# Machine-tending robot arm, 8 kg

**Who and why**
A rental firm hires out lathe-loading cells for weeks at a time. Each unit is craned from shop to shop, run by strangers and sometimes crashed. The firm wants a floor-mounted six-axis robot arm that its own fitters can keep going.

**Work**
- Payload 8 kg, its centre of mass up to 100 mm ahead of the tool face and 50 mm to one side
- Reach 1,400 mm, from the base's turning axis to the wrist centre
- Ranges, base to tool: ±170°; −85/+120°; −170/+85°; ±180°; ±135°; ±360°
- Speeds: 120, 120, 120, 225, 145 and 300°/s
- Repeatability ±0.1 mm
- The last 400 mm, wrist straight, passes a 220 mm round opening

**Must fit**
- Concrete floor: four M16 anchors on a 304 mm square
- Grippers: ISO 9409-1-40-4-M6
- Our cabinet: six 220 V servo drives; two cables with size 16B plugs (panel cut-out 86 × 35 mm, four M4 on 103 × 32 mm)
- For the gripper, brought out on the arm: 6 bar air by 6 mm hose, 24 V and ten signal lines

**Hard use**
- At most 220 kg, liftable by a workshop crane
- Coolant mist and chips, 0 to 45 °C; IP54 for drives and electrics
- A 300 N tug on a cable does no harm
- An overrun of the base axis costs a cheap part, not a main one
- Axis positions survive unplugging and routine service
- Fitters re-zero it without measuring equipment
- ISO 10218-1

**Business**
- 300 a year
- Middle of the market: cost matters, but downtime costs the renter more
- We are a small robot maker with machining, grinding, sheet-metal, printing and assembly shops. Foundries, forges, moulders, gear cutters and drive suppliers are within reach.

**Design reasoning**

**What 8 kg at full stretch asks of the joints**

I number the axes J1 to J6 from the floor. The worst static case is the arm stretched level. With working masses of 29 kg for the lower arm, 23 for the elbow, 10 for the forearm and 3 for the wrist, J2 holds 9.81 × (29 × 0.285 + 23 × 0.67 + 10 × 0.97 + 3 × 1.25 + 8 × 1.44) = 477 N m. J3 holds 9.81 × (23 × 0.10 + 10 × 0.40 + 3 × 0.68 + 8 × 0.87) = 150 N m. Both take the elbow's centre of mass as 0.1 m beyond J3, to be safe. The load's centre lies 108 + 100 mm ahead of the wrist centre and 50 to the side, so J5, and J4 with the wrist bent, hold about 18 N m. J6 holds 8 × 9.81 × 0.05 = 4 N m. J1 carries no weight about its axis but swings about 60 kg m².

The lengths follow from the reach. The shoulder is 172 mm ahead of J1 and the lower arm is 570 long. The forearm's line lies 155 above J3, with 640 to the wrist centre: 172 + 570 + √(155² + 640²) = 1,400 mm.

**Keeping weight off the shoulder**

A parallel linkage could put the J3 motor down at the shoulder. That motor weighs 8.5 kg, so it would save up to 8.5 × 9.81 × 0.57 = 48 N m at J2. But a parallelogram locks when its links fall in line, and J3 must turn 255°. The motor stays on the elbow.

The two wrist motors could sit behind the elbow and drive through nested tubes. In the forearm they weigh 0.52 kg each and cost J3 about 5 N m, so I put them there, lying crosswise, each with a belt under a side cover. The forearm is then 174 mm wide and 106 high, and passes a 192 mm circle. The price is that their leads must cross J4.

Base, turret and lower arm are iron; the castings beyond J3 are A356 aluminium. The elbow's housing and rear cover weigh about 9 kg. In iron they would gain some 15 kg, or at least 84 N m at J2, over half of that joint's reserve.

**Six drives**

The reducers come with their main bearings. J1 to J3 get cycloidal units, which take shock; J4 to J6 get strain wave units, which are small. All motors run at 3,000 rpm and have brakes.

- J1: 124:1, 145°/s. The rated 490 N m brings those 60 kg m² to 120°/s in 0.26 s.
- J2: 121:1, 149°/s, 600 N m against 477.
- J3: 81:1, 222°/s, 245 N m against 150.
- J4: 80:1, 225°/s, 39 N m against 18.
- J5: 114:1, 157°/s, 24 N m against 18.
- J6: 57:1, 315°/s, 11 N m against 4.

A J1 motor on the axis would fill the hole that the cables need. It stands 105 mm to the side, and a 28-tooth pinion drives a 112-tooth gear on a hollow reducer. The pair's 0.08 mm of play at 84 mm radius, divided by 31, is 0.04 mm at full reach, which takes a fifth of the ±0.1 mm band. Both gears are therefore ground.

J6 is driven across the wrist by a shaft and a pair of mitre gears. J5's motion turns that shaft too, and the controller takes it off at the J6 motor. The wrist sits in a fork, with the J5 reducer on one side and a trunnion in a 60 × 78 bearing on the other. That bearing floats, because the reducer already fixes the wrist sideways.

**A lower arm on one side only**

A fork round the elbow would be stiffer, but it would block the fold-back. A single arm bolts to the outer faces of both reducers. Its beam is cranked 28 mm outward of the hub faces, so the elbow's tail swings past inside it.

It must also carry the harness, and an open channel twists easily. I cast a 7 mm roof and two bulkheads into the middle 181 mm. By thin-wall sums the section's torsion constant rises from 0.09 to 4.7 million mm⁴. Near the ends the channel stays open; there J2's peak of 1,500 N m gives 1.5 million × 50 / 3.6 million = 21 MPa. J1 also twists these open ends when it accelerates. That stress, fatigue and crash loads have still to be worked out, and the ends thickened if they fall short.

**Making 300 a year**

Sand casting suits the seven frame and cover shapes: patterns are affordable at this volume, dies are not, and cores give the cable rooms. The shapes get 1 to 2° of draft on most faces and 3 mm of stock on the main machined ones. Each reducer seat at J2 and J3 is bored in line with its motor's pilot, because the input gear hangs on the motor's shaft and meshes inside the reducer. Plates and sheet covers are laser-cut. The four spur gears that don't come with the reducers are hobbed in 16MnCr5, hardened and ground. Shafts, liners and the tool flange are turned. The hood and the coupler holder are printed in PA12, which needs no mould.

**A stop that bends first**

A pin in the turret meets a lug on the base half a degree beyond J1's range. Its 20 mm neck is soft C45. At a flow stress of about 470 MPa it bends at 20³ / 6 × 470 / 30 = 21 kN, and the lug's root sees 21,000 × 13 / (44 × 20² / 6) = 93 MPa. Grey iron of grade 250 bears about twice that; the grade has still to be fixed. The pin lifts out of the deck with an eye bolt while the robot stays anchored. J2 and J3 have no hard stops; the controller and brakes limit them. If either fails, the arm can swing on into someone, so both joints need buffered stops, sized for peak torque and swing. At −170° J3's must catch the elbow within the 5 mm or so that its case has left. Their places, their buffers and whether the castings bear the blow have still to be worked out.

**Fifteen leads through turning joints**

A loop outside the base would snag over 340° of travel. The leads instead hang loose for 630 mm, from a mast on the turret down through J1 to a grip in the base: 170° / 0.63 m = 270° a metre. At J4 the wrist's leads have 590 mm, or 305° a metre. Both need torsion cable made for 360. Outside, 42 mm conduits pass J2 and J3. They bend to an estimated 60 mm radius at the ends of J3, which is tight. Their makers must confirm that conduit and leads bear it, or the loop must grow; either way I treat them as wearing parts. Air and tool signals come out on the elbow.

**Assembly and service**

The J1 reducer goes into the turret, the turret onto the base, then the J1 motor, the lower arm and the J2 motor. The elbow and forearm are built on the bench and hung on. The harness is drawn in from the elbow down, with bare contacts at the base end, and its connector plate closes the base. The J1 reducer must be ordered with its input sleeve loose, or the bearing on it cannot be pressed safely.

Motors unbolt from outside or from under a cover. J2's and J3's take their brakes along, which would drop the arm. The zeroing pins fit at one angle only, which a dead motor can't reach, so a plate screwed on beside each of these two motors warns: sling the arm from a crane before unbolting. Changing the J4 belt is the awkward job: the coupler holder comes off and the wrist's leads are drawn back. Pins through reamed holes zero J1 to J5, and a gauge does J6. Two cells, each behind its own diode, feed the encoders, so one can be changed while the other holds the counts. So far only the bare board is drawn.

**Check against the brief**

- Payload with its offset: met on static torque at every joint; acceleration to be tested.
- Reach: met, 1,400 mm.
- Ranges: reached axis by axis as drawn, not yet shown for real castings. At J3's −170° the elbow's case clears the arm's edge by only about 5 mm, and at J5's ±135° the J6 reducer clears the root of the fork by about 3 mm. Casting tolerances must be set against both gaps, and the skins cut back if they close them. The controller must bar poses that hit floor or turret.
- Speeds: met, J4 with nothing to spare. J5 running flat out against J6 takes 3°/s from it, and a 20-tooth pulley on J6's motor would leave 300 − 3 = 297, 1% short. With 21 teeth it makes 315 − 3 = 312, for 5% less torque. J5's motor has the same pulley, so one kind serves both; its reducer still sets its torque.
- Repeatability: to be tested.
- 220 mm opening: met, 192.
- Mass: my budget is 170 kg; the working masses, with 43 for the base and 86 for the turret, add up to 194. Either meets 220, to be weighed. Three M12 threads take lifting eyes; a folded pose with its centre of mass between them has to be found.
- Floor, gripper and cabinet interfaces, air and signals: met, with four M16 on 304 mm, a 40-4-M6 flange, 86 × 35 mm cut-outs with M4 on 103 × 32, a 6 mm hose fitting and 12 poles for 24 V and ten lines.
- 300 N tug: up to about 480 N on each of two M4 screws at the plugs; to be tested.
- IP54 and temperature: IP54 missed in the base, the rest to be tested. Foam gaskets, shaft seals and O-rings guard the drives and most openings, but the base, which holds the battery board, has a drain notch at the floor, and the harness channel in the arm is only covered. The battery board and the plugs' backs need sealed covers inside the base. How the leads enter these tightly, and how they come out with the hatch and the connector plate, has still to be worked out.
- Overrun: about 130 J to absorb from the arm and its load, and more from the motor's rotor; to be tested.
- Positions kept through unplugging and service: the cells sit on the arm's side of the plugs; to be tested, with their storage life. Changing the J4 belt parts J5's and J6's encoders from the cells, a miss: they need a backup cell in the forearm. Its place, its wiring into both encoders' leads and the way to change it have still to be worked out.
- Re-zeroing with pins and one gauge: met for J1 to J5, whose pins need no measuring; J6's gauge isn't in the model yet.
- ISO 10218-1: missed while J2 and J3 lack their stops; the rest to be assessed.
- Cost: not costed.

The model that follows lacks five things: the stops of J2 and J3, the sealed covers in the base, the backup cell in the forearm, the battery board's cells and diodes, and J6's gauge. It isn't released until it has all five.

design.py (build123d, millimetres) builds the pieces and their assembly, and ends with product, the parts list, where each made piece names the folder of its shop programs. Part 1 of 6:

FILE: design.py
"""Six-axis machine-tending robot: 8 kg payload, 1400 mm reach."""

import functools
import math
from collections import namedtuple

from build123d import *


# ---------------------------------------------------------------- axes

SHOULDER_X, SHOULDER_Z = 172, 455  # J2 from J1 and from the floor
ARM_L = 570  # J2 to J3
ELBOW_RISE = 155  # J3 to the J4 line
FOREARM_L = 640  # along J4 to the wrist centre
TOOL_L = 108  # wrist centre to the tool face
POSE = {"J1": 0, "J2": -38, "J3": 4, "J4": 1, "J5": 61, "J6": 0}  # from arm upright and forearm level; forward and down are positive
LIMITS = {"J1": (-170, 170), "J2": (-85, 120), "J3": (-170, 85), "J4": (-180, 180), "J5": (-135, 135), "J6": (-360, 360)}

SHOULDER = Pos(SHOULDER_X, 0, SHOULDER_Z)
ARM = SHOULDER * Rot(0, POSE["J2"], 0)
ELBOW = ARM * Pos(0, 0, ARM_L) * Rot(0, POSE["J3"], 0)
FOREARM = ELBOW * Pos(0, 0, ELBOW_RISE) * Rot(POSE["J4"], 0, 0)
WRIST = FOREARM * Pos(FOREARM_L, 0, 0) * Rot(0, POSE["J5"], 0)
TO_RIGHT, TO_LEFT, TO_FRONT, TO_BACK, FLIP = Rot(90, 0, 0), Rot(-90, 0, 0), Rot(0, 90, 0), Rot(0, -90, 0), Rot(180, 0, 0)  # z turned to -y, +y, +x, -x, -z

# ---------------------------------------------------------------- standards

DRAFT, STOCK, LEAD = 1.5, 3, 0.5  # castings' draft and machining stock; lead-in chamfer
CLEAR = {3: 3.4, 4: 4.5, 5: 5.5, 6: 6.6, 8: 9, 10: 11, 16: 18}  # ISO 273 medium
PITCH = {3: 0.5, 4: 0.7, 5: 0.8, 6: 1, 8: 1.25, 10: 1.5, 12: 1.75, 16: 2}
SINK = {3: 6.5, 4: 8, 5: 10, 6: 11}  # counterbores for ISO 4762 heads
FIXTURE_HOLE = 6.6
CORD, CORD_DEPTH, CORD_WIDTH = 2.5, 2, 3.4  # O-rings and their grooves
GASKET_T, GASKET_GAP = 1.5, 1  # the covers' foam gaskets, free and squeezed
DOWEL_D, DOWEL_L, SMALL_DOWEL_D, SMALL_DOWEL_L = 8, 16, 4, 10
DIAMOND, DIAMOND_PLAY, DIAMOND_GRIP = (0.4, 0.7), 0.02, 0.02  # diamond pins: the corners of the head's rhombus in diameters, f7 on the head, p6 on the shank
ZERO_D, SMALL_ZERO_D, ZERO_DEPTH, SMALL_ZERO_DEPTH = 6, 4, 10, 6  # a pin through two reamed holes sets an axis to a known angle
PLUG_D, PLUG_PITCH, NIPPLE_D = 10, 1, 6  # grease plugs DIN 908 and DIN 906, and nipples DIN 71412
TAPER_PLUG_L, PORT_DEPTH = 8, 11
PLUG_SEAL = (10.2, 14, 1)  # DIN 7603

Key = namedtuple("Key", "w length shaft hub")  # DIN 6885 A: width, length, depth in the shaft and in the hub
KEY_22, KEY_14, KEY_10, KEY_8 = Key(6, 20, 3.5, 2.8), Key(5, 12, 3, 2.3), Key(3, 8, 1.8, 1.4), Key(2, 8, 1.2, 1)

Bearing = namedtuple("Bearing", "d od w")
BEARING_THIN, BEARING_6900 = Bearing(60, 78, 10), Bearing(10, 22, 6)
THIN_SEAT, THIN_JOURNAL, SMALL_SEAT, SMALL_JOURNAL = BEARING_THIN.od + 0.02, BEARING_THIN.d + 0.02, BEARING_6900.od + 0.01, BEARING_6900.d + 0.005  # H7 seats, m5 and k5 journals: the outer rings slide
SEAL_J1, SEAL_J4, SEAL_J5, SEAL_J6 = Bearing(50, 72, 8), Bearing(100, 120, 12), Bearing(60, 72, 7), Bearing(13, 19, 3)

# Servo motors: the flange's face is z = 0, the shaft points to +z.
Motor = namedtuple("Motor", "side flange body brake cap power_at signal_at pilot pilot_h pcd screw holes shaft shoulder end key key_at end_screw power_box signal_aside", defaults=(0, 0))
MOTOR_130 = Motor(130, 14, 120, 168, 214, 118, 196, 110, 5, 145, 8, 4, 22, 6, 36, KEY_22, 19, 6)
MOTOR_130_LONG = MOTOR_130._replace(body=152, brake=200, cap=266, power_at=166, signal_at=248, power_box=16, signal_aside=17)
MOTOR_60 = Motor(60, 7, 85, 120, 148, 68, 134, 50, 3, 70, 5, 4, 14, 10, 24, KEY_14, 17, 5)
MOTOR_40 = Motor(40, 4, 52, 80, 100, 42, 90, 30, 2.5, 46, 4, 2, 8, 10, 20, KEY_8, 15.5, 3)
Plug = namedtuple("Plug", "d reach outlet thread")  # right-angle plugs: nut, reach from the motor, length of the outlet, coupling thread
POWER_PLUG, SIGNAL_PLUG, COUPLING_PITCH = Plug(36, 92, 62, 29), Plug(32, 80, 52, 25), 1.5

# Cycloidal reducers of J2 and J3: the case's seat is z = 0, the output faces +z
Cycloid = namedtuple("Cycloid", "od flange pilot back pcd screw count output face module teeth bolts cranks dowel plug")
RV_J2 = Cycloid(183, 20, 151, 28, 168, 8, 16, 140, 46, 1, 54, [(x, s * y) for s in (1, -1) for x, y in ((-35, 42), (-12, 46), (12, 46), (35, 42))], 0, (0, 61), (51, 0))  # size 60
RV_J3 = Cycloid(133, 16, 113, 24, 123, 5, 16, 94, 42, 0.8, 36, [(s * x, y) for s in (1, -1) for x, y in ((31, -19), (36, 0), (31, 19))], 90, (20, 34), (0, 32))  # size 25
PINION_TEETH, RING_PINS = 18, 40
CRANK_W, CRANK_SUNK = 12, 2
RING_Y, HUB_Y, OUTPUT_Y, DISH_Y, PAD_Y = 58, 60, 76, 90, 20  # from the middle plane: ring's face, arm's face, carrier's face, screw seats; motor's face on the other side
OUTPUT_SCREW, OUTPUT_THREAD, CASE_THREAD = 10, 18, 2.25  # the threads of the cases' screws are so many diameters deep
SHAFT_HOLE, MOTOR_SEAL_D = 50, 120  # round the J1 pinion; O-rings under the motors
GEAR_HUB_D, GEAR_HUB_END, GEAR_BORE_END, CHIP_GROOVE, BACKLASH = 36, 44, 37, (29, 6), 0.08  # input gears

# ---------------------------------------------------------------- base

FOOT, FOOT_T, FOOT_R, ANCHOR_PITCH = 360, 22, 8, 304
DRUM_R, DRUM_H, DRUM_WALL, DRUM_BLEND = 177, 157, 10, 9
DATUM_W, DATUM_H = 42, 63  # pads on three sides
BOX_X, BOX_W, BOX_H, BOX_WALL = -287, 190, 150, 8
DECK_LOW, DECK_TOP, CARRIER_Z, DECK_BOSS_R, DECK_HOLE = 101, 116, 112, 98, 78
DECK_SPOT_Z, DECK_SPOT_D = 95, 152  # seat of the carrier's screws
BASE_FIXTURE_R = 140  # holes that clamp the casting for machining, then plugged
BRACKET_Z, BRACKET_T, BRACKET_R, BRACKET_W, BRACKET_FOOT, BRACKET_REACH = 82, 4, 4, 32, 28, 123  # carries the harness's holder behind the connector plate
BRACKET_SCREWS = [(u, 21) for u in (-9, 9)]
WELL_DRAIN_ANGLE, DRAIN_D, FOOT_NOTCH = 120, 8, (12, 4)  # the well and the hollow drain to the outside
OUTLET_R, OUTLET_ANGLE, OUTLET_Z, OUTLET_RIB, OUTLET_SEAL = 72, 60, 103, 24, 12  # old grease leaves under the J1 reducer
BASE_EARTH_ANGLE, J1_ZERO = 300, (-172, 70)
LUG_R, LUG_W, LUG_TOP = 120, 20, 137  # J1 stop
PLATE_Z, PLATE_W, PLATE_H, PLATE_T = 80, 182, 138, 4
PLATE_SCREWS = [(u, v) for u in (-83, 83) for v in (-58, 0, 58)]
WINDOW_W, WINDOW_H = 146, 118
HOOD_Y, HOOD_UP, HOOD_W, HOOD_L, HOOD_H, BULKHEAD_L, BULKHEAD_H = 43, 6, 43, 94, 72, 113, 28  # heavy-duty connectors, size 16B
AIR_IN, EARTH_AT, AIR_THREAD, AIR_HOLE = (0, -45), (0, 45), 12, 12.4
HOOD_CUTOUT, HOOD_SCREWS = (35, 86), [(u, v) for u in (-16, 16) for v in (-51.5, 51.5)]  # the panel cut-out of size 16B
HATCH_X, HATCH_Y, HATCH_Z, HATCH_W, HATCH_H, HATCH_T = -238, 96, 85, 92, 108, 2  # battery hatch
HATCH_SCREWS = [(u, v) for u in (-35, 35) for v in (-47, 47)]
HATCH_WINDOW = (68, 84)
BOARD_W, BOARD_H, BOARD_T, STANDOFF_H = 62, 78, 1.6, 10
BOARD_SCREWS = [(u, v) for u in (-26.5, 26.5) for v in (-34.5, 34.5)]
CELLS, CELL_PEGS, CELL_PEG_D = [(-10, -19), (10, -19)], [(-6, 2.75), (6, 49.25)], 2.65  # AA holders: plus pins, and the pegs from them

# ---------------------------------------------------------------- J1 drive

J1_OD, J1_PILOT, J1_PCD, J1_OUTPUT, J1_TOP, J1_FLANGE, J1_RATIO = 222, 182, 204, 176, 178, 20, 31
J1_CASE_SCREWS, J1_OUTPUT_PCD, J1_DOWEL = 8, 124, (-62, 0)
J1_OUTPUT_ANGLES = [a + b for a in (0, 120, 240) for b in (-24, 0, 24)]
SLEEVE_D, SLEEVE_FLANGE, SLEEVE_PCD, SLEEVE_SCREWS = 66, 96, 82, 6
J1_MODULE, CENTRE_TEETH, J1_PINION_TEETH = 1.5, 112, 28
CENTRE_Z, CENTRE_W, CENTRE_SINK = 186, 14, 7.5
J1_BEARING_Z, J1_END_PLAY, GEAR_ROOM_D, PINION_FLOOR = 204, 0.3, 176, 179
J1_MOTOR_Z, J1_MOTOR_ANGLE, J1_PINION = 228, 90, (26, 46, 41.5)  # the pinion's teeth and screw seat, from the motor's face
J1_CENTRES = J1_MODULE * (CENTRE_TEETH + J1_PINION_TEETH) / 2
TUBE_BORE, TUBE_FLANGE, TUBE_FLANGE_T, TUBE_PCD, TUBE_TOP, TUBE_GROOVE = 42, 72, 4, 62, 226, 8
TUBE_LINER_BORE, TUBE_LINER_GRIP, TUBE_LINER_COLLAR, TUBE_LINER_MOUTH = 38, 20, (50, 4), 3
BARB_D, BARB_LAND, BARB_L, BARB_PLAY = TUBE_BORE + 0.8, 1, 4, 0.25  # the liner's barb, and its room in the tube's groove
DOG_R, DOG_D, DOG_H, DOG_FOOT, DOG_GRIP, DOG_BOSS = 145, 28, 18, 121, 0.6, 64  # the stop's buffer, and the boss of its pin
STOP_PIN_D, STOP_PIN_TIP, STOP_SHANK, STOP_FLANGE, STOP_FLANGE_T, STOP_PCD, STOP_SPOT = 20, 18, 40, 64, 5, 52, 68

# ---------------------------------------------------------------- turret

SKIRT_Z, RIM_R, RIM_STEP_R, RIM_STEP_Z, RIM_TOP = 159, 196, 191, 171, 182
TURRET_R, TURRET_TOP, TURRET_FLAT, TURRET_WALL = 178, 234, 122, 10
BOSS_R, SKIRT_ROOF, RIM_ROOF = 115, 221, 174
NECK_LEAN = [(212, -3), (245, 3), (278, 19), (340, 60), (400, 80)]  # height, and how far the front has moved out
NECK_BACK, NECK_KNEE, NECK_TOP = 64, 262, 338
RING_R, PAD_HALF, PAD_R, PAD_NEAR = 106, 89, 26, 26
RIDGE_Y, RIDGE_T, RIDGE_TOP = 65, 29, 377
RIDGE = [(-176, 178), (110, 178), (110, 300), (80, 313, 20), (19, 366, 12), (-23, 366, 5), (-23, RIDGE_TOP + 1, 5), (-68, RIDGE_TOP + 1, 10), (-70, 333, 8), (-176, 268, 10)]
SIDE_BOX_Y, SIDE_BOX_FOOT = 138, 190
SIDE_BOX = [(-124, 176, 4), (-14, 176, 4), (44, 240, 8), (-28, 313, 8), (-124, 250, 8)]
SIDE_POCKET = [(-104, 230, 4), (10, 230, 6), (18, 239, 6), (60, 239, 4), (60, 295, 4), (-36, 295, 12), (-104, 253, 4)]
TURRET_COVER = [(-121, 191, 5), (-4, 191, 5), (40, 240, 6), (-28, 309, 6), (-121, 248, 6)]
TURRET_COVER_SCREWS = [(-29, 301), (-112, 199), (-9, 199), (25, 233)]
COVER_T = 2
RIDGE_HOLE, RIDGE_HOLE_D, RIDGE_BUSH_BORE = (-55, 257), 36, 29
TURRET_HOLDER = (0, 263)
INDEX_W, INDEX_T, INDEX_H, INDEX_R, INDEX_FOOT, INDEX_FOOT_T, INDEX_Z = 42, 12, 34, 6, 40, 5, 107
INDEX_SCREWS = [(u, 32) for u in (-13, 13)]
INDEX_DOWELS, J2_ZERO_R = [(u, 20) for u in (-13, 13)], 128
EYE_THREAD, EYE_DEPTH, EYE_SPOT = 12, 22, 32  # three eye bolts DIN 580 M12 lift the folded robot
EYES = [(-46, -50, RIDGE_TOP), (SHOULDER_X, 8, SHOULDER_Z + INDEX_Z), (-88, 52, TURRET_TOP - 2)]  # on ridge, ring and deck
EYE_PLUG = (17, 5, 10)  # closes the thread on the ring: head, its height, and length
TURRET_FIXTURE = [(25, 142), (40, 142), (145, 142), (160, 142)]  # angle and radius of the holes that clamp the casting for machining, then plugged
J1_NIPPLE, J1_PLUG = (46, -14), (-70, 22)  # grease goes in, and air out
J2_NIPPLE_ANGLE = 23  # behind the top of the ring
WARNING_W, WARNING_H, WARNING_T, WARNING_THREAD = 60, 18, 1, 8  # plates beside the J2 and J3 motors, whose brakes hold the arm up
WARNING_SCREWS, WARNING_AT = [(u, 0) for u in (-25, 25)], [(0, 82), (78, -42)]  # each plate's place from its axis
MAST_HOLDER_Z, MAST_T, MAST_SCREWS, MAST_THREAD = 524, 5, [(28, z) for z in (296, 344)], 13  # a mast on the ridge holds the harness high over the J1 tube
MAST = [(6, 284, 5), (50, 284, 5), (50, 370, 40), *[(x, MAST_HOLDER_Z + up, r) for x, up, r in ((31, 18, 5), (-31, 18, 5), (-31, -18, 5), (6, -50, 30))]]
GUARD_SOCKET = (234, 248)  # the foot of the conduit under the mast

# ---------------------------------------------------------------- lower arm

BEAM_W, BEAM_IN, BEAM_OUT, ARM_WALL, ARM_EDGE = 100, 88, 170, 9, 6
HUB_R, FLANGE_R, HUB_OUT = (82, 62), (102, 79), (122, 118)  # at J2 and at J3
FLANGE_T, BELL_Y = 11, 96
BEAM_FROM, BEAM_TO = 96, 452  # the flat of the cover
CHANNEL_Y = 102
ARM_COVER_W, NOTCH_R, NOTCH_AT = 92, 19, (222, 318)  # the notches' flanks meet at these heights
ARM_COVER_SCREWS = [(x, z) for x in (-38, 38) for z in (135, 399)]
ARM_HOLDERS, COVER_BOSS = (142, 403), 13
ROOF_T, ROOF_NOTCH, ROOF_CLEAR = 7, 62, 40  # a wall under the cover closes the beam; its notches reach past the conduits' holders
BULKHEAD_T, BULKHEAD_HOLE, BULKHEAD_Y = 8, 42, 128  # at each end of the closed length
ARM_EARTH_AT, J3_ZERO_R, J3_ZERO_ANGLE = (25, 272), 93, -45  # the pin goes in at this angle of J3
ARM_DRAINS = [(x, z) for x in (-15, 15) for z in (171, 374)]  # they also clamp the casting for machining
SCREW_RECESS = (24, 7)  # for the input gear's end screw

# ---------------------------------------------------------------- elbow

WEB_Y, ELBOW_RING_R = 50, 81
WEB = [(-82, -82, 14), (89, -82, 14), (90, -2, 30), (168, 84, 10), (168, 125, 4), (44, 125, 4), (44, 82, 4), (-82, 82, 30)]
J3_LAND = [(-95, -95), (100, -95), (100, 70, 31.5), (30, 70), (30, 95), (-95, 95)]  # milled for the motor
BARREL_R, BARREL_END = 77, 192
CASE_BACK, CASE_NEAR, CASE_FAR, CASE_WALL = 42, 102, 93, 8
CASE_RIGHT = [(CASE_BACK - STOCK, 78, 6), (92, 78, 10), (147, 100, 8), (147, 231, 8), (CASE_BACK - STOCK, 231, 6)]
CASE_LEFT = [(CASE_BACK - STOCK, 82, 6), (98, 82, 14), (143, 130, 14), (143, 231, 14), (CASE_BACK - STOCK, 231, 6)]
SERVICE = [(45, 82, 6), (91, 82, 8), (143, 103, 6), (143, 227, 6), (45, 227, 6)]
SERVICE_SCREWS, SERVICE_T = [(51, 89), (137, 108), (137, 220), (51, 206)], 3
SERVICE_WINDOW = (94, 161, 70, 106)  # centre and size
SOCKET_AT, SOCKET_HOLE, SOCKET_PITCH, AIR_AT = (79, 196), 22, 26, (118, 192)
SPOUT_AT, SPOUT_W, SPOUT_H = (102, 139), 60, 16  # conduit hood
SPOUT_SCREWS = [(u, v) for u in (-23, 23) for v in (-23, 23)]
SPOUT_PLATE_HOLE, SWIVEL_D, SWIVEL_L, SWIVEL_PLAY = 36, 52, 12, 0.5  # for the leads' bush; the ring on the conduit's end, which turns under the hood
CORE_PLUG_AT, CORE_PLUG_D, CORE_PLUG_PITCH = (102, 53), 20, 1.5
RING_PAD_R, RING_PAD_ANGLE, RING_PAD_NOSE, RING_PAD_SPREAD, RING_PAD_THREAD = 93, 45, 13, 32, (8, 11)  # tapped for a user's limit switch
ELBOW_NIPPLE = (8, -5)
GROMMET_AT, GROMMET_HOLE, GROMMET_LEADS = (78, 55), 25, [(-4, 0), (5, 0)]
REAR_Y, REAR_W, REAR_H, REAR_L, REAR_T, REAR_R, REAR_END_R, REAR_WALL = 16, 148, 134, 190, 7, 40, 30, 4  # rear cover, centred on J4's height
REAR_SCREWS = [(u, v) for u in (-66, 66) for v in (-59, 59)]
REAR_WINDOW = (128, 106, 22)
REAR_LUGS, REAR_LUG_R = [(25, v) for v in (-50, 50)], 7  # in the window, for the couplers' holder

# ---------------------------------------------------------------- J4 drive

J4_OD, J4_FT, J4_PCD, J4_SCREWS, J4_BODY, J4_DEPTH, J4_RATIO = 115, 9, 102, 12, 90, 27.5, 50
J4_SEAT, J4_FACE, J4_INPUT = 155, 176, 121.5  # along the forearm
J4_BORE, J4_SHAFT, J4_OUT_D, J4_OUT_PCD, J4_IN_D, J4_IN_PCD = 29, 35, 76, 57, 42, 35.5
J4_WALL_X, LEDGE_X, LEDGE_HALF, J4_PLATE_T = 133, 99, 34, 5
J4_PLATE = [(-32, -32, 3), (-16, -32, 2), (-16, -49, 7), (28, -49, 7), (28, -32, 1), (31, -30, 1), (31, 30, 1), (28, 32, 1), (28, 49, 7), (-16, 49, 7), (-16, 32, 2), (-32, 32, 3)]
J4_PLATE_SCREWS = [(u, v) for u in (17, -5) for v in (-42, 42)]
J4_BELT_X, J4_PULLEY_FROM, J4_PULLEY_HUB, J4_PULLEY_PILOT = 111.5, 106, 48, 3
ADAPTER_X, ADAPTER_RIM, ADAPTER_RIM_T, ADAPTER_PILOT, SPIGOT_D, SPIGOT_H, ADAPTER_SINK, COLLAR_THREAD = 196, 146, 3, 3, 48, 4, 8, 11
LINER_D, LINER_BORE, LINER_END, LINER_COLLAR = 27, 23, 90, (47, 2)
COLLAR_PILOT_H = SPIGOT_H + LINER_COLLAR[1] + 0.4  # the forearm shuts the liner's collar in
J4_DOWEL, COLLAR_DOWEL, J4_ZERO_R = (J4_OUT_PCD / 2, 0), (0, 43), 68

# The harness: each lead's diameter, and its place from the middle of the bundle that goes up the arm
Lead = namedtuple("Lead", "d u v")
LARGE_POWER_D, POWER_D, WRIST_POWER_D, SIGNAL_D, HOSE_D, EARTH_D = 10, 8, 6, 5, 6, 4
ELBOW_LEADS = {"J3 power": Lead(POWER_D, -8.5, -2), "J3 encoder": Lead(SIGNAL_D, -4.5, -8), "J4 power": Lead(WRIST_POWER_D, -7.5, 5.5), "J4 encoder": Lead(SIGNAL_D, -0.5, 8.5),
               "J5 power": Lead(WRIST_POWER_D, -1.5, 2.5), "J5 encoder": Lead(SIGNAL_D, 3.5, -1.5), "J6 power": Lead(WRIST_POWER_D, 5, 5), "J6 encoder": Lead(SIGNAL_D, 10, 1.5),
               "tool": Lead(WRIST_POWER_D, 8.5, -5), "air": Lead(HOSE_D, 2, -7.5)}
ARM_LEADS = {"arm earth": Lead(EARTH_D, -2, -3.5), **ELBOW_LEADS}
LEADS = {"J1 power": Lead(LARGE_POWER_D, 7, 13.5), "J1 encoder": Lead(SIGNAL_D, 12.5, 7), "J2 power": Lead(LARGE_POWER_D, -6.5, 14), "J2 encoder": Lead(SIGNAL_D, 0.5, 18.5), **ARM_LEADS}
BUNDLE_SHIFT, BUNDLE_R, BUNDLE_LOW = 5, 40, 30  # the middle of all the leads, along v; their bends; their dip in the base
SLEEVES, BRANCH_Y, BRANCH_Z = (34, 26), 13, 330  # braided, over all the leads and over the arm's; where those of J1 and J2 branch off
COUPLER = (15, 45)  # in-line plug and socket in the elbow: diameter and length
BUSH_GRIP, LEAD_GRIP, HOOD_BUSH_L, BUSH_COLLAR = 2.4, 0.4, 12, 2.5  # the rubber bushes are so much over their bores, and their holes under the leads
LINER_LEADS = [[(-4, -4), (4, 4)], [(4, -4), (-4, 4)]]  # power and encoder lead of J5, and of J6

# Conduits, and their two-part holders: ribs hold a conduit's end by its corrugations, and a rubber insert behind it grips each lead
CONDUIT_D, CONDUIT_BORE, CONDUIT_PITCH, CONDUIT_RIB = 42, 36, 4.5, (1.5, 1.6)
HOLDER_L, HOLDER_D, HOLDER_H, HOLDER_FOOT, HOLDER_EAR_R, HOLDER_EAR_H, HOLDER_SEAT = 36, 50, 31, 30, 4.5, 12, 62
HOLDER_SCREWS, HOLDER_THREAD = [(0, v) for v in (-24.5, 24.5)], 9
GRIP_D, GRIP_L, GRIP_AT, GRIP_LIP = 40, 14, -9, 35  # the insert's seat
WEDGE_H, WEDGE_W, WEDGE_SLOPE = 6.5, 70, 20  # cast seats aim the holders the way that the conduits leave

# The couplers' holder in the elbow, and its guard before the J4 belt
COUPLER_X, COUPLER_Y, COUPLER_Z, COUPLER_PITCH, J4_LEADS_Z = 57, 27, 138, 17, (125, 117)
CRADLE_FROM, CRADLE_GRIP, CRADLE_H, CRADLE_T, CRADLE_FOOT = -8, 14, 102, 10, 4
CRADLE_SCREWS = [(2, z) for z in (109, 146.5, 200)]
GUARD_X, GUARD_END, GUARD_NEAR, GUARD_FAR, GUARD_H, GUARD_T = 96, 126, 32, 9, 67, 2.5

# Toothed belts HTD 5M, 9 wide, and their pulleys
BELT_PITCH, BELT_W, BELT_LINE, BELT_BACK, GROOVE_R, GROOVE_DEPTH = 5, 9, 0.57, 1.2, 1.6, 2.2
PULLEY_FACE, PULLEY_FLANGE, PULLEY_LIP = 11.5, 1.5, 3
J4_BELT, J5_BELT, J6_BELT = (45, 20, 32), (90, 21, 24), (120, 21, 24)  # teeth of belt, motor pulley and driven pulley; the wrist's motors share one kind
SLOT = 2  # each way, to tension a belt

# ---------------------------------------------------------------- forearm

COLLAR_R, COLLAR_FACE, COLLAR_PCD = 74, 207.5, 86
COLLAR_ANGLES = [a + b for a in (45, 135, 225, 315) for b in (-13, 13)]
LAND_CUTTER, LAND_AT = 125, 96.8  # the screws' lands are back-faced with a disc
NECK_R, NECK_BORE, RIB_R, RIB_W = 34, 42, 52, 20
BODY_FROM, BODY_R, SIDE_Y, BODY_WALL = 353, 53, 58, 7  # centre of the rear round; the front round is about J5
POCKET_R, POCKET_Y = 44, 54
BUSH_AT, BUSH_D, BUSH_L = 284, 45.5, 16  # grips the wrist's leads in the neck
FORK_Y, CROTCH, CROTCH_EDGE = 41, 560, 533
CAP_EDGE, CAP_H, CAP_FLAT_R, CAP_WALL, CAP_SEAT = 7, 28, 40, 4, 7  # side covers
CAP_KNEE = 2  # from this height the room leans in, away from the screws' counterbores
CAP_SCREW_R = 48
CAP_SCREWS = [(BODY_FROM - CAP_SCREW_R, 0), (FOREARM_L + CAP_SCREW_R, 0), *[((BODY_FROM + FOREARM_L) / 2 + u, v) for u in (-50, 70) for v in (-CAP_SCREW_R, CAP_SCREW_R)]]
MOTOR_WINDOW, WRIST_PLATE, WRIST_PLATE_T = (-7, 62, 50), (60, 80), 4
WRIST_PLATE_SCREWS = [(u, v) for u in (-20, 20) for v in (-33, 33)]

# ---------------------------------------------------------------- wrist

WRIST_HALF, NOSE_FROM, NOSE_TO, NOSE_SCREW_AT = 39, 52, 78, 32
WRIST_BORE, WRIST_FLOOR = 38, 22
J5_OD, J5_FT, J5_PCD, J5_SCREWS, J5_BODY, J5_OUT_D, J5_OUT_PCD, J5_FACE, J5_RATIO = 84, 7, 74, 8, 64, 54, 27, 29, 100
J5_RECESS, J5_RECESS_Y = 66, 32
J6_OD, J6_PCD, J6_SCREWS, J6_END, J6_RATIO = 79, 70, 8, 100, 50
J6_PILOT, J6_PILOT_L, J6_FACE, J6_OUT_PCD = 48, 7, 97, 18
TRUNNION_BEARING, TRUNNION_HEAD, TRUNNION_TOP, TRUNNION_SINK, TRUNNION_PCD, TRUNNION_BOSS = 48.5, 65, 62, 3, 49, 32
J5_END_PLAY, SHAFT_END_PLAY, MITRE_SHIM = 0.5, 0.1, (10.1, 16, 0.5)  # the reducer locates J5; shims DIN 988 set the mitre gears' mesh
TRUNNION_GROOVE, J5_CASE_GROOVE, J5_FACE_SEAL, HOUSING_SEAL, NOSE_SEAL, STUB_GROOVE, STUB_END = 33, 47.5, 46, 42, 54, 90.5, 87.3  # O-rings round the wrist's grease
GREASE_WAY_D, NOSE_INLET, NOSE_OUTLET, NOSE_PORT_Z = 4, (0, -15), (0, 20), 62  # grease passes the mitre gears and the J6 reducer
J5_DOWEL_ANGLES, J5_DOWEL_HOLE, J5_ZERO_R, J5_ZERO_ANGLE, J6_ZERO_X = (0, 120), 5.2, 48, 22, 18
MITRE_MODULE, MITRE_TEETH, MITRE_FACE, MITRE_FRONT, MITRE_BACK, MITRE_KEY_AT = 1.5, 20, 6, 12.5, 24, 18
PULLEY_SEAT, SHAFT_HEAD, BEARING_LIP, END_SINK = 64, (13, 2.5), 19, (12, 3.5)
WRIST_BELT_Y = 71.5
FLANGE_D, FLANGE_RECESS, FLANGE_RECESS_H, FLANGE_PCD, FLANGE_PIN, FLANGE_SPIGOT = 50, 25, 6, 40, 6, (30, 3)  # ISO 9409-1-40-4-M6
FLANGE_SINK = 3.2  # the screws' heads lie under the recess


# ---------------------------------------------------------------- sketches and features that many pieces use

UP = (Align.CENTER, Align.CENTER, Align.MIN)
CUT = Mode.SUBTRACT
ON_AXIS = [(0, 0)]
EARTH_SPOT, EARTH_THREAD, DOWEL_HOLE = 30, (4, 8), SMALL_DOWEL_L / 2 + 1


def polar(r, angle):
    return r * math.cos(math.radians(angle)), r * math.sin(math.radians(angle))


def circle_of(pcd, count, start=0):
    return [polar(pcd / 2, start + 360 * k / count) for k in range(count)]


def radial(point, z):
    """A place at the point, whose x leads away from the axis."""
    return Pos(*point, z) * Rot(0, 0, math.degrees(math.atan2(point[1], point[0])))


def moved(points, u, v):
    return [(p[0] + u, p[1] + v, *p[2:]) for p in points]


def oblong(u, v, w, h, r=0):
    return [(u + a * w / 2, v + b * h / 2, r) for a, b in ((-1, -1), (1, -1), (1, 1), (-1, 1))]


def outline(corners):
    """A face through corners (u, v) or (u, v, radius)."""
    spots, runs = [Vector(c[0], c[1]) for c in corners], []
    for k, here in enumerate(spots):
        r = corners[k][2] if len(corners[k]) > 2 else 0
        back, on = (spots[k - 1] - here).normalized(), (spots[(k + 1) % len(spots)] - here).normalized()
        half = math.radians(back.get_angle(on)) / 2
        runs.append([here + back * (r / math.tan(half)), here + (back + on).normalized() * (r / math.sin(half) - r), here + on * (r / math.tan(half))] if r else [here])
    edges = []
    for before, run in zip(runs[-1:] + runs, runs):
        if (run[0] - before[-1]).length > 1e-5:
            edges.append(Edge.make_line(before[-1], run[0]))
        if len(run) > 1:
            edges.append(Edge.make_three_point_arc(*run))
    return Face(Wire(edges))


def stadium(x0, x1, r):
    return outline(oblong((x0 + x1) / 2, 0, x1 - x0 + 2 * r, 2 * r, r))


def disc(d, u=0, v=0):
    return Face(Wire.make_circle(d / 2, Plane((u, v, 0))))


def prism(face, plane, start, end, draft=0, edge=0):
    """The face drawn out along the plane's normal from start to end, narrowing by the draft; the far edge is rounded."""
    face, way = plane.offset(start) * face, plane.z_dir * (end - start)
    face = face if face.normal_at().dot(way) > 0 else -face
    solid = Solid.extrude_taper(face, way, draft) if draft else Solid.extrude(face, way)
    return solid.fillet(edge, max(solid.faces(), key=lambda f: f.center().dot(way)).edges()) if edge else solid


def both_ways(face, plane, low, high, draft=DRAFT, edge=0):
    """A drafted body on both sides of a parting plane."""
    return prism(face, plane, 0, low, draft, edge).fuse(prism(face, plane, 0, high, draft, edge))


def spun(profile, at=Location()):
    """A profile of corners (radius, z) turned about z."""
    return Solid.revolve(Plane.XZ * outline(profile), 360, Axis.Z).moved(at)


def rod(d, start, end, at=Location()):
    return Solid.make_cylinder(d / 2, abs(end - start), Plane.XY.offset(min(start, end))).moved(at)


def holes(at, points, d, start, end):
    """Cuts holes along the z of a place, from start to end."""
    add([rod(d, start, end, at * Pos(*p)) for p in points], mode=CUT)


def drill_hole(at, d, depth):
    """Cuts a hole down the z of a place that ends in the drill's point."""
    add(spun([(0, 0), (d / 2, 0), (d / 2, -depth), (0, -depth - 0.3 * d)], at), mode=CUT)


def seat(at, d, mouth, floor, lead=LEAD):
    """Cuts a bore with its lead-in chamfer."""
    way = math.copysign(lead, floor - mouth)
    add(spun([(0, mouth - way), (d / 2 + 2 * lead, mouth - way), (d / 2, mouth + way), (d / 2, floor), (0, floor)], at), mode=CUT)


def face_groove(at, bore):
    """Cuts the groove of an O-ring into a face; the z of the place points into the metal."""
    add(spun(oblong((bore + CORD) / 2, CORD_DEPTH / 2, CORD_WIDTH, CORD_DEPTH), at), mode=CUT)


def round_groove(d, z):
    """Cuts the groove of an O-ring round a pilot."""
    add(spun(oblong(d / 2, z, 2 * CORD_DEPTH, CORD_WIDTH)), mode=CUT)


def stepped(steps, lead=LEAD):
    """Corners (radius, z) along steps (diameter, from, to), with a chamfer on each edge that stands out. A negative lead gives a bore's."""
    corners = []
    for k, (d, start, end) in enumerate(steps):
        for z, way, other in ((start, 1, k - 1), (end, -1, k + 1)):
            rise = (d - steps[other][0]) / 2 * math.copysign(1, lead) if 0 <= other < len(steps) else 9
            corners += [(d / 2 - lead, z), (d / 2, z + way * abs(lead))][::way] if rise > 1.5 * abs(lead) else [(d / 2, z)]
    return corners


def turned(outside, bore=(), lead=LEAD):
    """A turned body from the steps of its outside and of its through bore."""
    inner = stepped(bore, -lead) if bore else [(0, outside[0][1]), (0, outside[-1][2])]
    return spun(stepped(outside, lead) + inner[::-1])


def keyway(shaft_d, key, start, end):
    add(prism(outline(oblong((shaft_d / 2 + key.hub) / 2, 0, shaft_d / 2 + key.hub, key.w)), Plane.XY, start, end), mode=CUT)


def key_seat(shaft_d, key, z):
    add(prism(outline(oblong(0, z, key.w, key.length, key.w / 2)), Plane.YZ, shaft_d / 2 - key.shaft, shaft_d), mode=CUT)


def gear_outline(module, teeth):
    """Involute teeth of 20 degrees; one tooth stands on +x."""
    pitch_r, pressure = module * teeth / 2, math.radians(20)
    base_r, root_r, tip_r = pitch_r * math.cos(pressure), pitch_r - 1.25 * module, pitch_r + module
    involute = lambda a: math.tan(a) - a
    half = lambda r: math.degrees((math.pi * module - BACKLASH) / (4 * pitch_r) + involute(pressure) - involute(math.acos(min(base_r / r, 1))))
    low, edges = max(base_r, root_r), []
    for k in range(teeth):
        mid, step = 360 * k / teeth, 360 / teeth
        spot = lambda r, side: polar(r, mid + side * half(r))
        for side in (-1, 1):
            edges.append(Edge.make_three_point_arc(*[spot(r, side) for r in (low, (low + tip_r) / 2, tip_r)]))
            if low > root_r:
                edges.append(Edge.make_line(spot(root_r, side), spot(low, side)))
        edges.append(Edge.make_three_point_arc(spot(tip_r, -1), polar(tip_r, mid), spot(tip_r, 1)))
        edges.append(Edge.make_three_point_arc(spot(root_r, 1), polar(root_r, mid + step / 2), polar(root_r, mid + step - half(root_r))))
    return Face(Wire(edges))


def pulley_d(teeth):
    return round(teeth * BELT_PITCH / math.pi - 2 * BELT_LINE, 2)


def pulley_grooves(teeth, start, end):
    """Cuts the grooves; one lies on +x."""
    groove = outline(oblong(pulley_d(teeth) / 2 - GROOVE_DEPTH + 2, 0, 4, 2 * GROOVE_R, GROOVE_R))
    add([prism(groove, Plane.XY, start, end).rotate(Axis.Z, 360 * k / teeth) for k in range(teeth)], mode=CUT)


Drive = namedtuple("Drive", "centres slant run r1 r2 turn1 turn2")


def belt_drive(teeth, n1, n2):
    """Centre distance for the belt's length, and how the two pulleys stand in its teeth."""
    r1, r2 = (n * BELT_PITCH / (2 * math.pi) for n in (n1, n2))
    centres = teeth * BELT_PITCH / 2
    for _ in range(20):
        slant = math.asin((r1 - r2) / centres)
        centres = (teeth * BELT_PITCH - r1 * (math.pi + 2 * slant) - r2 * (math.pi - 2 * slant)) / (2 * math.cos(slant))
    run = centres * math.cos(slant)
    return Drive(centres, slant, run, r1, r2, 90 - math.degrees(slant), 90 - math.degrees(slant + (-run % BELT_PITCH) / r2))


J4_DRIVE, J5_DRIVE, J6_DRIVE = (belt_drive(*belt) for belt in (J4_BELT, J5_BELT, J6_BELT))
J1_MOTOR_AT = polar(J1_CENTRES, J1_MOTOR_ANGLE)
J4_AXIS = Location(Plane((0, 0, ELBOW_RISE), x_dir=(0, -1, 0), z_dir=(1, 0, 0)))  # in the elbow housing
J5_AXIS = Pos(FOREARM_L, 0, 0)  # in the forearm


def motor_holes(motor):
    return circle_of(motor.pcd, motor.holes, 45)


def case_holes(rv):
    return circle_of(rv.pcd, rv.count, 180 / rv.count)


def rv_ratio(rv):
    return 1 + RING_PINS * rv.teeth // PINION_TEETH


def rv_seat(rv):
    """How far the case's seat lies from the middle plane."""
    return OUTPUT_Y - rv.face


# ---------------------------------------------------------------- castings: the skin as cast, the cored rooms, then the machined features

BASE_REAR, BASE_SIDE = Pos(0, 0, PLATE_Z) * Location(Plane((0, 0, 0), x_dir=(0, -1, 0), z_dir=(-1, 0, 0))), Location(Plane((HATCH_X, 0, HATCH_Z), x_dir=(-1, 0, 0), z_dir=(0, 1, 0)))
ANCHORS = [(u * ANCHOR_PITCH / 2, v * ANCHOR_PITCH / 2) for u in (-1, 1) for v in (-1, 1)]
ANCHOR_SPOT = (32, 2)
BASE_FIXTURE_HOLES = circle_of(2 * BASE_FIXTURE_R, 4, 45)
BASE_EARTH_AT, OUTLET_AT = polar(J1_OUTPUT_PCD / 2, BASE_EARTH_ANGLE), polar(OUTLET_R, OUTLET_ANGLE)
OUTLET, WELL_DRAIN = (Rot(0, 0, a) * Pos(DRUM_R - 2, 0, z) * TO_FRONT for a, z in ((OUTLET_ANGLE, OUTLET_Z), (WELL_DRAIN_ANGLE, DECK_TOP + DRAIN_D / 2 - 0.5)))
OUTLET_L, NOTCH = DRUM_R - OUTLET_R + 2, oblong(0, DRUM_R - 3, FOOT_NOTCH[0], 3 * FOOT_NOTCH[0], FOOT_NOTCH[0] / 2 - 0.9)
CARRIER_SCREWS = [polar(J1_OUTPUT_PCD / 2, a) for a in J1_OUTPUT_ANGLES]


@functools.cache
def base_skin():
    top, well_r = DRUM_H + STOCK, DRUM_R - DRUM_WALL - 3
    lean = (top - FOOT_T) * math.tan(math.radians(1))
    foot = outline(oblong(0, 0, FOOT, FOOT, FOOT_R))
    with BuildPart() as skin:
        add(spun([(0, 0), (DRUM_R + 2 * DRUM_BLEND, 0), (DRUM_R + 2 * DRUM_BLEND, FOOT_T - 1), (DRUM_R, FOOT_T, DRUM_BLEND), (DRUM_R - lean, top, 2), (0, top)]))
        add(prism(outline(oblong(0, 0, FOOT - 3, FOOT - 3)), Plane.XY, 0, top, 0.6), mode=Mode.INTERSECT)
        add(prism(foot, Plane.XY, -STOCK, FOOT_T, DRAFT, 2))
        for turn in (-90, 0, 90):
            add(prism(outline(oblong(FOOT / 2 - 7, 0, 15, DATUM_W, 2)), Plane.XY, -STOCK, DATUM_H, DRAFT, 0).rotate(Axis.Z, turn))
        add(prism(outline(oblong(BOX_X / 2 - 30, 0, -BOX_X - 52, BOX_W + 3, 5)), Plane.XY, -STOCK, BOX_H, 1, 3))
        add(prism(outline(oblong(HATCH_X, HATCH_Y - 2, HATCH_W + 4, 12, 3)), Plane.XY, -STOCK, HATCH_Z + HATCH_H / 2 + 2, 1))
        add(spun([(0, DECK_TOP), (well_r - 1.5, DECK_TOP, 5), (well_r, top + 1), (0, top + 1)]), mode=CUT)
        add(prism(outline(oblong((LUG_R + well_r + 4) / 2, 0, well_r + 4 - LUG_R, LUG_W, 3)), Plane.XY, DECK_TOP - 2, LUG_TOP, DRAFT))
    return skin.part


@functools.cache
def base_room():
    inner, box_y = DRUM_R - DRUM_WALL, BOX_W / 2 - BOX_WALL
    with BuildPart() as room:
        add(spun([(0, -20), (inner + 0.7, -20), (inner - 1.5, DECK_LOW, 6), (DECK_BOSS_R + 16, DECK_LOW, 10), (DECK_BOSS_R - 14, DECK_SPOT_Z - STOCK), (DECK_HOLE / 2 - STOCK, DECK_SPOT_Z - STOCK), (DECK_HOLE / 2 - STOCK, DECK_TOP + 1), (0, DECK_TOP + 1)]))
        passage = [(BOX_X + 10, BOX_WALL, 5), (-120, BOX_WALL), (-120, DECK_LOW - 4), (-DRUM_R - 2, DECK_LOW - 4, 5), (-DRUM_R - 2, BOX_H - BOX_WALL, 5), (BOX_X + 10, BOX_H - BOX_WALL, 5)]
        add(prism(outline(passage), Plane.XZ, -box_y, box_y))
        add(prism(outline(oblong(0, 0, WINDOW_W, WINDOW_H, 10)), Plane(BASE_REAR), -BOX_X - 20, -BOX_X + 12))
        add(prism(outline(oblong(0, 0, *HATCH_WINDOW, 4)), Plane(BASE_SIDE), box_y - 5, HATCH_Y + 12))
        add(prism(outline(oblong(OUTLET_R + OUTLET_L / 2, 0, OUTLET_L, OUTLET_RIB)), Plane.XY, DECK_LOW + 1, DECK_SPOT_Z - STOCK + 1, 5).rotate(Axis.Z, OUTLET_ANGLE), mode=CUT)
    return room.part


def make_base():
    top = Location()
    with BuildPart() as base:
        add(base_skin())
        add(base_room(), mode=CUT)
        split(bisect_by=Plane.XY)
        split(bisect_by=Plane.XY.offset(DRUM_H), keep=Keep.BOTTOM)
        split(bisect_by=Plane.YZ.offset(BOX_X))
        add(prism(outline(oblong(HATCH_X, HATCH_Y + 10, HATCH_W + 8, 20)), Plane.XY, 0, BOX_H), mode=CUT)
        seat(top, J1_OUTPUT, DECK_TOP, CARRIER_Z)
        holes(top, [(0, 0)], DECK_HOLE, 0, DECK_TOP)
        holes(top, [(0, 0)], DECK_SPOT_D, 0, DECK_SPOT_Z)
        holes(top, CARRIER_SCREWS, CLEAR[10], 0, DECK_TOP)
        holes(top, [J1_DOWEL], DOWEL_D, CARRIER_Z - DOWEL_L / 2 - 1, DECK_TOP)
        holes(top, [BASE_EARTH_AT], EARTH_THREAD[0], DECK_SPOT_Z, DECK_SPOT_Z + EARTH_THREAD[1])
        holes(top, BASE_FIXTURE_HOLES, PLUG_D, 0, DRUM_H)
        holes(top, [J1_ZERO], ZERO_D, BOX_H, BOX_H - ZERO_DEPTH)
        # the way out for grease, and the drains
        holes(top, [OUTLET_AT], DRAIN_D, CARRIER_Z, OUTLET_Z)
        face_groove(Pos(*OUTLET_AT, CARRIER_Z) * FLIP, OUTLET_SEAL)
        holes(OUTLET, ON_AXIS, PLUG_D, 2, -PORT_DEPTH)
        drill_hole(OUTLET, PLUG_D - PLUG_PITCH, OUTLET_L)
        holes(WELL_DRAIN, ON_AXIS, DRAIN_D, 2, -2 * DRUM_WALL)
        add(prism(outline(NOTCH), Plane.XY, 0, FOOT_NOTCH[1]), mode=CUT)
        holes(top, ANCHORS, CLEAR[16], 0, FOOT_T)
        holes(top, ANCHORS, ANCHOR_SPOT[0], FOOT_T - ANCHOR_SPOT[1], DRUM_H)
        holes(BASE_REAR, PLATE_SCREWS, 5, -BOX_X, -BOX_X - 14)
        holes(BASE_SIDE, HATCH_SCREWS, 4, HATCH_Y, HATCH_Y - 10)
    return base.part


def machine_drive_seats(at, rv):
    """The seats of a cycloidal reducer and of its motor, on the two faces of a ring. The z of the place points to the arm.
    The motor's pilot goes right through, so that it is bored in line with the reducer's."""
    floor = rv_seat(rv) - rv.back - 1
    seat(at, rv.od + 2, RING_Y, rv_seat(rv))
    seat(at, rv.pilot, rv_seat(rv), floor, 1)
    holes(at, case_holes(rv), rv.screw, rv_seat(rv), rv_seat(rv) - CASE_THREAD * rv.screw)
    machine_motor_seat(at * Pos(0, 0, -PAD_Y), PAD_Y + floor)


def machine_motor_seat(at, depth):
    """The z of the place points along the motor's shaft."""
    seat(at, MOTOR_130.pilot, 0, depth)
    holes(at, motor_holes(MOTOR_130), MOTOR_130.screw, 0, 13)
    face_groove(at, MOTOR_SEAL_D)


ON_WEDGE = Pos(0, 0, WEDGE_H) * Rot(0, -WEDGE_SLOPE, 0)


def wedge(floor, width):
    """The sloping seat of a conduit's holder; it rises along the x of the place."""
    return prism(outline(oblong(0, 0, HOLDER_L + 4, width, 3)), Plane(floor), -3, 3 * WEDGE_H, DRAFT).split(Plane(floor * ON_WEDGE), Keep.BOTTOM)


J1_MOTOR = Pos(*J1_MOTOR_AT, J1_MOTOR_Z) * Rot(0, 0, J1_MOTOR_ANGLE + 90) * FLIP  # its sockets face backward
J1_CASE_HOLES = circle_of(J1_PCD, J1_CASE_SCREWS, J1_MOTOR_ANGLE + 180 / J1_CASE_SCREWS)
MOTOR_LAND = MOTOR_130.side + 6
J1_BEARING_TOP = J1_BEARING_Z + BEARING_THIN.w + J1_END_PLAY  # the reducer locates the sleeve; this bearing only steadies it
J1_SEAL_TOP = J1_BEARING_TOP + SEAL_J1.w + 0.2
TURRET_WEDGE = TO_RIGHT * Pos(*TURRET_HOLDER, RIDGE_Y + 1)
TUBE_HOLE = SEAL_J1.d + 6
TURRET_FIXTURE_HOLES = [polar(r, a) for a, r in TURRET_FIXTURE]
INDEX = SHOULDER * Pos(0, -RING_Y, INDEX_Z)

J2_NIPPLE = SHOULDER * Rot(0, -J2_NIPPLE_ANGLE, 0) * Pos(0, 3, RING_R)
J2_WARNING, J3_WARNING = SHOULDER * Pos(WARNING_AT[0][0], PAD_Y, WARNING_AT[0][1]) * TO_LEFT, Pos(WARNING_AT[1][0], PAD_Y, WARNING_AT[1][1]) * TO_LEFT * Rot(0, 0, 90)  # in the turret, and in the elbow housing
STOP, STOP_SEAT, STOP_SCREWS = Pos(-DOG_R, 0), TURRET_TOP - STOCK, circle_of(STOP_PCD, 2, 90)


def neck_body(inset):
    """The shoulder's neck: the drum's front leans out to the ring, and the arm's side slopes in."""
    side = [(PAD_Y - 1 - inset, 200), (PAD_Y - 1 - inset, 398 - 5 * inset), (inset + 1 - RING_Y, 398 - 5 * inset), (inset + 1 - RING_Y, NECK_TOP - inset / 2, 16), (inset + 1 - TURRET_FLAT, NECK_KNEE - inset / 2, 16), (inset + 1 - TURRET_FLAT, 200)]
    with BuildPart() as neck:
        for z, out in NECK_LEAN:
            with BuildSketch(Plane(origin=(out, 0, z), x_dir=(-1, 0, 0), z_dir=(0, 0, 1))):
                Circle(TURRET_R - 1.2 * inset)
        loft()
        add(prism(outline(side), Plane.YZ, NECK_BACK + inset, 400), mode=Mode.INTERSECT)
        add(both_ways(outline([(NECK_BACK + inset + 0.5, 150), (420, 150), (420, 397 - 5 * inset), (NECK_BACK + inset + 0.5, 397 - 5 * inset)]), Plane.XZ, -130, 130, 1), mode=Mode.INTERSECT)
    return neck.part


@functools.cache
def turret_skin():
    ring = SHOULDER * TO_RIGHT
    with BuildPart() as drum:
        add(rod(2 * TURRET_R, SKIRT_Z + 5, TURRET_TOP + 9))
        add(both_ways(outline(oblong(0, TURRET_TOP - 100, 500, 200)), Plane.XZ, -200, 200, 1), mode=Mode.INTERSECT)
        split(bisect_by=Plane.XZ.offset(TURRET_FLAT), keep=Keep.BOTTOM)
        fillet([e for e in drum.edges() if e.center().Z > TURRET_TOP - 9 and e.bounding_box().size.Z < 9 and e.center().Y ** 2 > 1], 4)
    with BuildPart() as neck:
        add(neck_body(0))
        fillet([e for e in neck.edges() if e.geom_type == GeomType.BSPLINE and e.bounding_box().size.Z > 5], 8)
    with BuildPart() as skin:
        add(spun([(0, SKIRT_Z - STOCK), (RIM_R, SKIRT_Z - STOCK, 2), (RIM_R, RIM_STEP_Z, 3), (RIM_STEP_R, RIM_STEP_Z + 2, 1), (RIM_STEP_R, RIM_TOP, 5), (100, RIM_TOP + 11), (0, RIM_TOP + 11)]))
        add(drum.part)
        add(neck.part)
        add(both_ways(disc(2 * RING_R + 2), Plane(ring), -PAD_Y - STOCK, RING_Y + STOCK))
        pad = outline(oblong(0, 0, 2 * PAD_HALF, 2 * PAD_HALF, PAD_R))
        add(prism(pad, Plane(ring), 0, PAD_NEAR, DRAFT, 6))
        add(prism(pad, Plane(ring), 0, -PAD_Y - STOCK, DRAFT))
        add(both_ways(outline(oblong(0, INDEX_Z - 5, INDEX_W + 6, 16, 3)), Plane(ring), 0.5 - PAD_Y - STOCK, RING_Y + STOCK - 0.5))
        add(prism(outline(RIDGE), Plane.XZ, RIDGE_Y - RIDGE_T, RIDGE_Y, DRAFT, 4))
        add(prism(outline(SIDE_BOX), Plane.XZ, RIDGE_Y - 2, SIDE_BOX_Y + 2, 1))
        add(prism(outline(SIDE_POCKET), Plane.XZ, SIDE_BOX_Y + 3, RIDGE_Y + 1, 1), mode=CUT)
        add(wedge(TURRET_WEDGE, WEDGE_W))
        add(spun([(0, RING_Y + STOCK), (RV_J2.od / 2 - STOCK + 2, RING_Y + STOCK), (RV_J2.od / 2 - STOCK + 1, rv_seat(RV_J2) + STOCK), (RV_J2.pilot / 2 - STOCK, rv_seat(RV_J2) + STOCK), (RV_J2.pilot / 2 - STOCK - 1, 4), (0, 4)], ring), mode=CUT)
    return skin.part


@functools.cache
def turret_room():
    """Under the deck, up the neck, and round the centre gear"""
    outer, low = TURRET_R - TURRET_WALL, SKIRT_Z - 10
    with BuildPart() as room:
        add(spun([(BOSS_R, low), (outer, low), (outer - 1, SKIRT_ROOF, 6), (BOSS_R + 1, SKIRT_ROOF, 6)]))
        split(bisect_by=Plane.XZ.offset(TURRET_FLAT - TURRET_WALL), keep=Keep.BOTTOM)
        add(spun([(BOSS_R, low), (outer, low), (outer - 1, RIM_ROOF, 6), (BOSS_R + 1, RIM_ROOF, 6)]))
        hollow = neck_body(TURRET_WALL) - rod(2 * BOSS_R + 6, low, TURRET_TOP + 2) - rod(2 * RING_R - 4, -200, 200, SHOULDER * TO_RIGHT)
        add(hollow)
        add(rod(SHAFT_HOLE + 22, low, TURRET_TOP, Pos(*J1_MOTOR_AT)), mode=CUT)
        add(rod(MOTOR_130.pcd + 28, J1_BEARING_Z + 2, TURRET_TOP, Pos(*J1_MOTOR_AT)), mode=CUT)
        add(prism(outline(oblong(-DOG_R, 0, 80, DOG_BOSS)), Plane.XY, low, TURRET_TOP), mode=CUT)
        add(rod(STOP_SHANK - 2 * STOCK, low, TURRET_TOP + 5, STOP))
        add(spun([(0, low), (GEAR_ROOM_D / 2, low), (GEAR_ROOM_D / 2, J1_BEARING_Z - 1, 2), (SEAL_J1.d / 2, J1_BEARING_Z - 1), (SEAL_J1.d / 2, TURRET_TOP + 5), (0, TURRET_TOP + 5)]))
    return room.part


def make_turret():
    ring, under = SHOULDER * TO_RIGHT, Location()
    with BuildPart() as turret:
        add(turret_skin())
        add(turret_room(), mode=CUT)
        split(bisect_by=Plane.XY.offset(SKIRT_Z))
        # J1: reducer, bearing, seal, pinion and motor
        seat(under, J1_PILOT, SKIRT_Z, J1_TOP + 1, 1)
        seat(under, THIN_SEAT, J1_BEARING_Z - 1, J1_BEARING_TOP)
        holes(under, [(0, 0)], SEAL_J1.od, SKIRT_Z, J1_SEAL_TOP)
        holes(under, [(0, 0)], TUBE_HOLE, SKIRT_Z, TURRET_TOP + 1)
        holes(under, J1_CASE_HOLES, 8, SKIRT_Z, SKIRT_Z + CASE_THREAD * 8)
        holes(STOP, ON_AXIS, STOP_SPOT, STOP_SEAT, TURRET_TOP + 1)
        seat(STOP, STOP_SHANK, STOP_SEAT, SKIRT_Z - 1)
        holes(STOP, STOP_SCREWS, 5, STOP_SEAT, STOP_SEAT - 12)
        holes(under, [J1_ZERO], ZERO_D, SKIRT_Z, RIM_TOP + 4)
        holes(under, TURRET_FIXTURE_HOLES, PLUG_D, SKIRT_Z, TURRET_TOP + 1)
        add(prism(outline(oblong(0, 0, MOTOR_LAND, MOTOR_LAND, 10)), Plane(J1_MOTOR), 0, -10), mode=CUT)
        machine_motor_seat(J1_MOTOR, MOTOR_130.pilot_h + 1)
        holes(J1_MOTOR, ON_AXIS, SHAFT_HOLE, 0, J1_MOTOR_Z - PINION_FLOOR)
        holes(under, [J1_PLUG], PLUG_D, J1_BEARING_Z - 2, TURRET_TOP + 1)
        holes(under, [J1_PLUG], 20, TURRET_TOP - 2, TURRET_TOP + 1)
        holes(under, [J1_NIPPLE], NIPPLE_D, TURRET_TOP - 10, TURRET_TOP + 1)
        holes(under, [J1_NIPPLE], NIPPLE_D - 1, J1_BEARING_Z - 2, TURRET_TOP)
        holes(TO_RIGHT, MAST_SCREWS, 6, RIDGE_Y - RIDGE_T, RIDGE_Y - RIDGE_T + MAST_THREAD)
        # J2: both faces of the ring, reducer and motor
        add(rod(2 * RING_R + 14, RING_Y, RING_Y + 5, ring), mode=CUT)
        add(rod(2 * RING_R + 28, -PAD_Y, -PAD_Y - 5, ring), mode=CUT)
        machine_drive_seats(ring, RV_J2)
        holes(J2_NIPPLE, [(0, 0)], NIPPLE_D, 2, -10)
        holes(J2_NIPPLE, [(0, 0)], NIPPLE_D - 1, 0, MOTOR_130.pilot / 2 - RING_R - 2)
        add(prism(outline(oblong(0, RING_Y / 2, 80, 100)), Plane(INDEX), 0, 9), mode=CUT)
        holes(INDEX, INDEX_SCREWS, 5, 0, -8)
        holes(INDEX, INDEX_DOWELS, SMALL_DOWEL_D, 0, -DOWEL_HOLE)
        holes(J2_WARNING, WARNING_SCREWS, 3, 0, -WARNING_THREAD)
        # threads for the eye bolts
        for eye in EYES:
            holes(Pos(*eye), ON_AXIS, EYE_SPOT, 0, 2)
            holes(Pos(*eye), ON_AXIS, EYE_THREAD, 0, -EYE_DEPTH)
        # the side box
        add(prism(outline(oblong(-40, SIDE_BOX_FOOT + 80, 200, 160)), Plane.XZ, SIDE_BOX_Y, SIDE_BOX_Y + 5), mode=CUT)
        holes(TO_RIGHT, TURRET_COVER_SCREWS, 5, SIDE_BOX_Y, SIDE_BOX_Y - 10)
        holes(TO_RIGHT, [RIDGE_HOLE], RIDGE_HOLE_D, RIDGE_Y - RIDGE_T - 1, SIDE_BOX_Y)
        holes(TURRET_WEDGE * ON_WEDGE, HOLDER_SCREWS, 4, 1, -HOLDER_THREAD)
    return turret.part


ARM_HUBS = [(TO_RIGHT, RV_J2), (Pos(0, 0, ARM_L) * TO_RIGHT, RV_J3)]
ROOF_ENDS = (ARM_HOLDERS[0] + ROOF_CLEAR, ARM_HOLDERS[1] - ROOF_CLEAR)
ARM_WEDGES = [TO_RIGHT * Pos(0, z, CHANNEL_Y) * Rot(0, 0, turn) for z, turn in zip(ARM_HOLDERS, (-90, 90))]
J2_ZERO, J3_ZERO = ((0, J2_ZERO_R), 73), ((0, ARM_L - J3_ZERO_R), 67)  # each hole, and its spot face on the sloping side
EARTH_BOSS_D, EARTH_BOSS_Y = EARTH_SPOT - 2, CHANNEL_Y + 2  # under the earth lug, as cast


def arm_plan(inset=0):
    """The arm as seen along J2: two hubs, and the beam blended into them."""
    half, blend, right = BEAM_W / 2 - inset, 130 + inset, []
    for z, way, r in ((0, 1, HUB_R[0] - inset), (ARM_L, -1, HUB_R[1] - inset)):
        centre = Vector(half + blend, z + way * math.sqrt((r + blend) ** 2 - (half + blend) ** 2))
        touch, leave = Vector(0, z) + (centre - Vector(0, z)).normalized() * r, Vector(half, centre.Y)
        right.append((Vector(0, z - way * r), Vector(r, z), touch, centre + ((touch + leave) / 2 - centre).normalized() * blend, leave))
    with BuildSketch() as plan:
        with BuildLine():
            for points in right:
                ThreePointArc(*points[:3])
                ThreePointArc(*points[2:])
            Line(right[0][-1], right[1][-1])
            mirror(about=Plane.YZ)
        make_face()
    return plan.face()
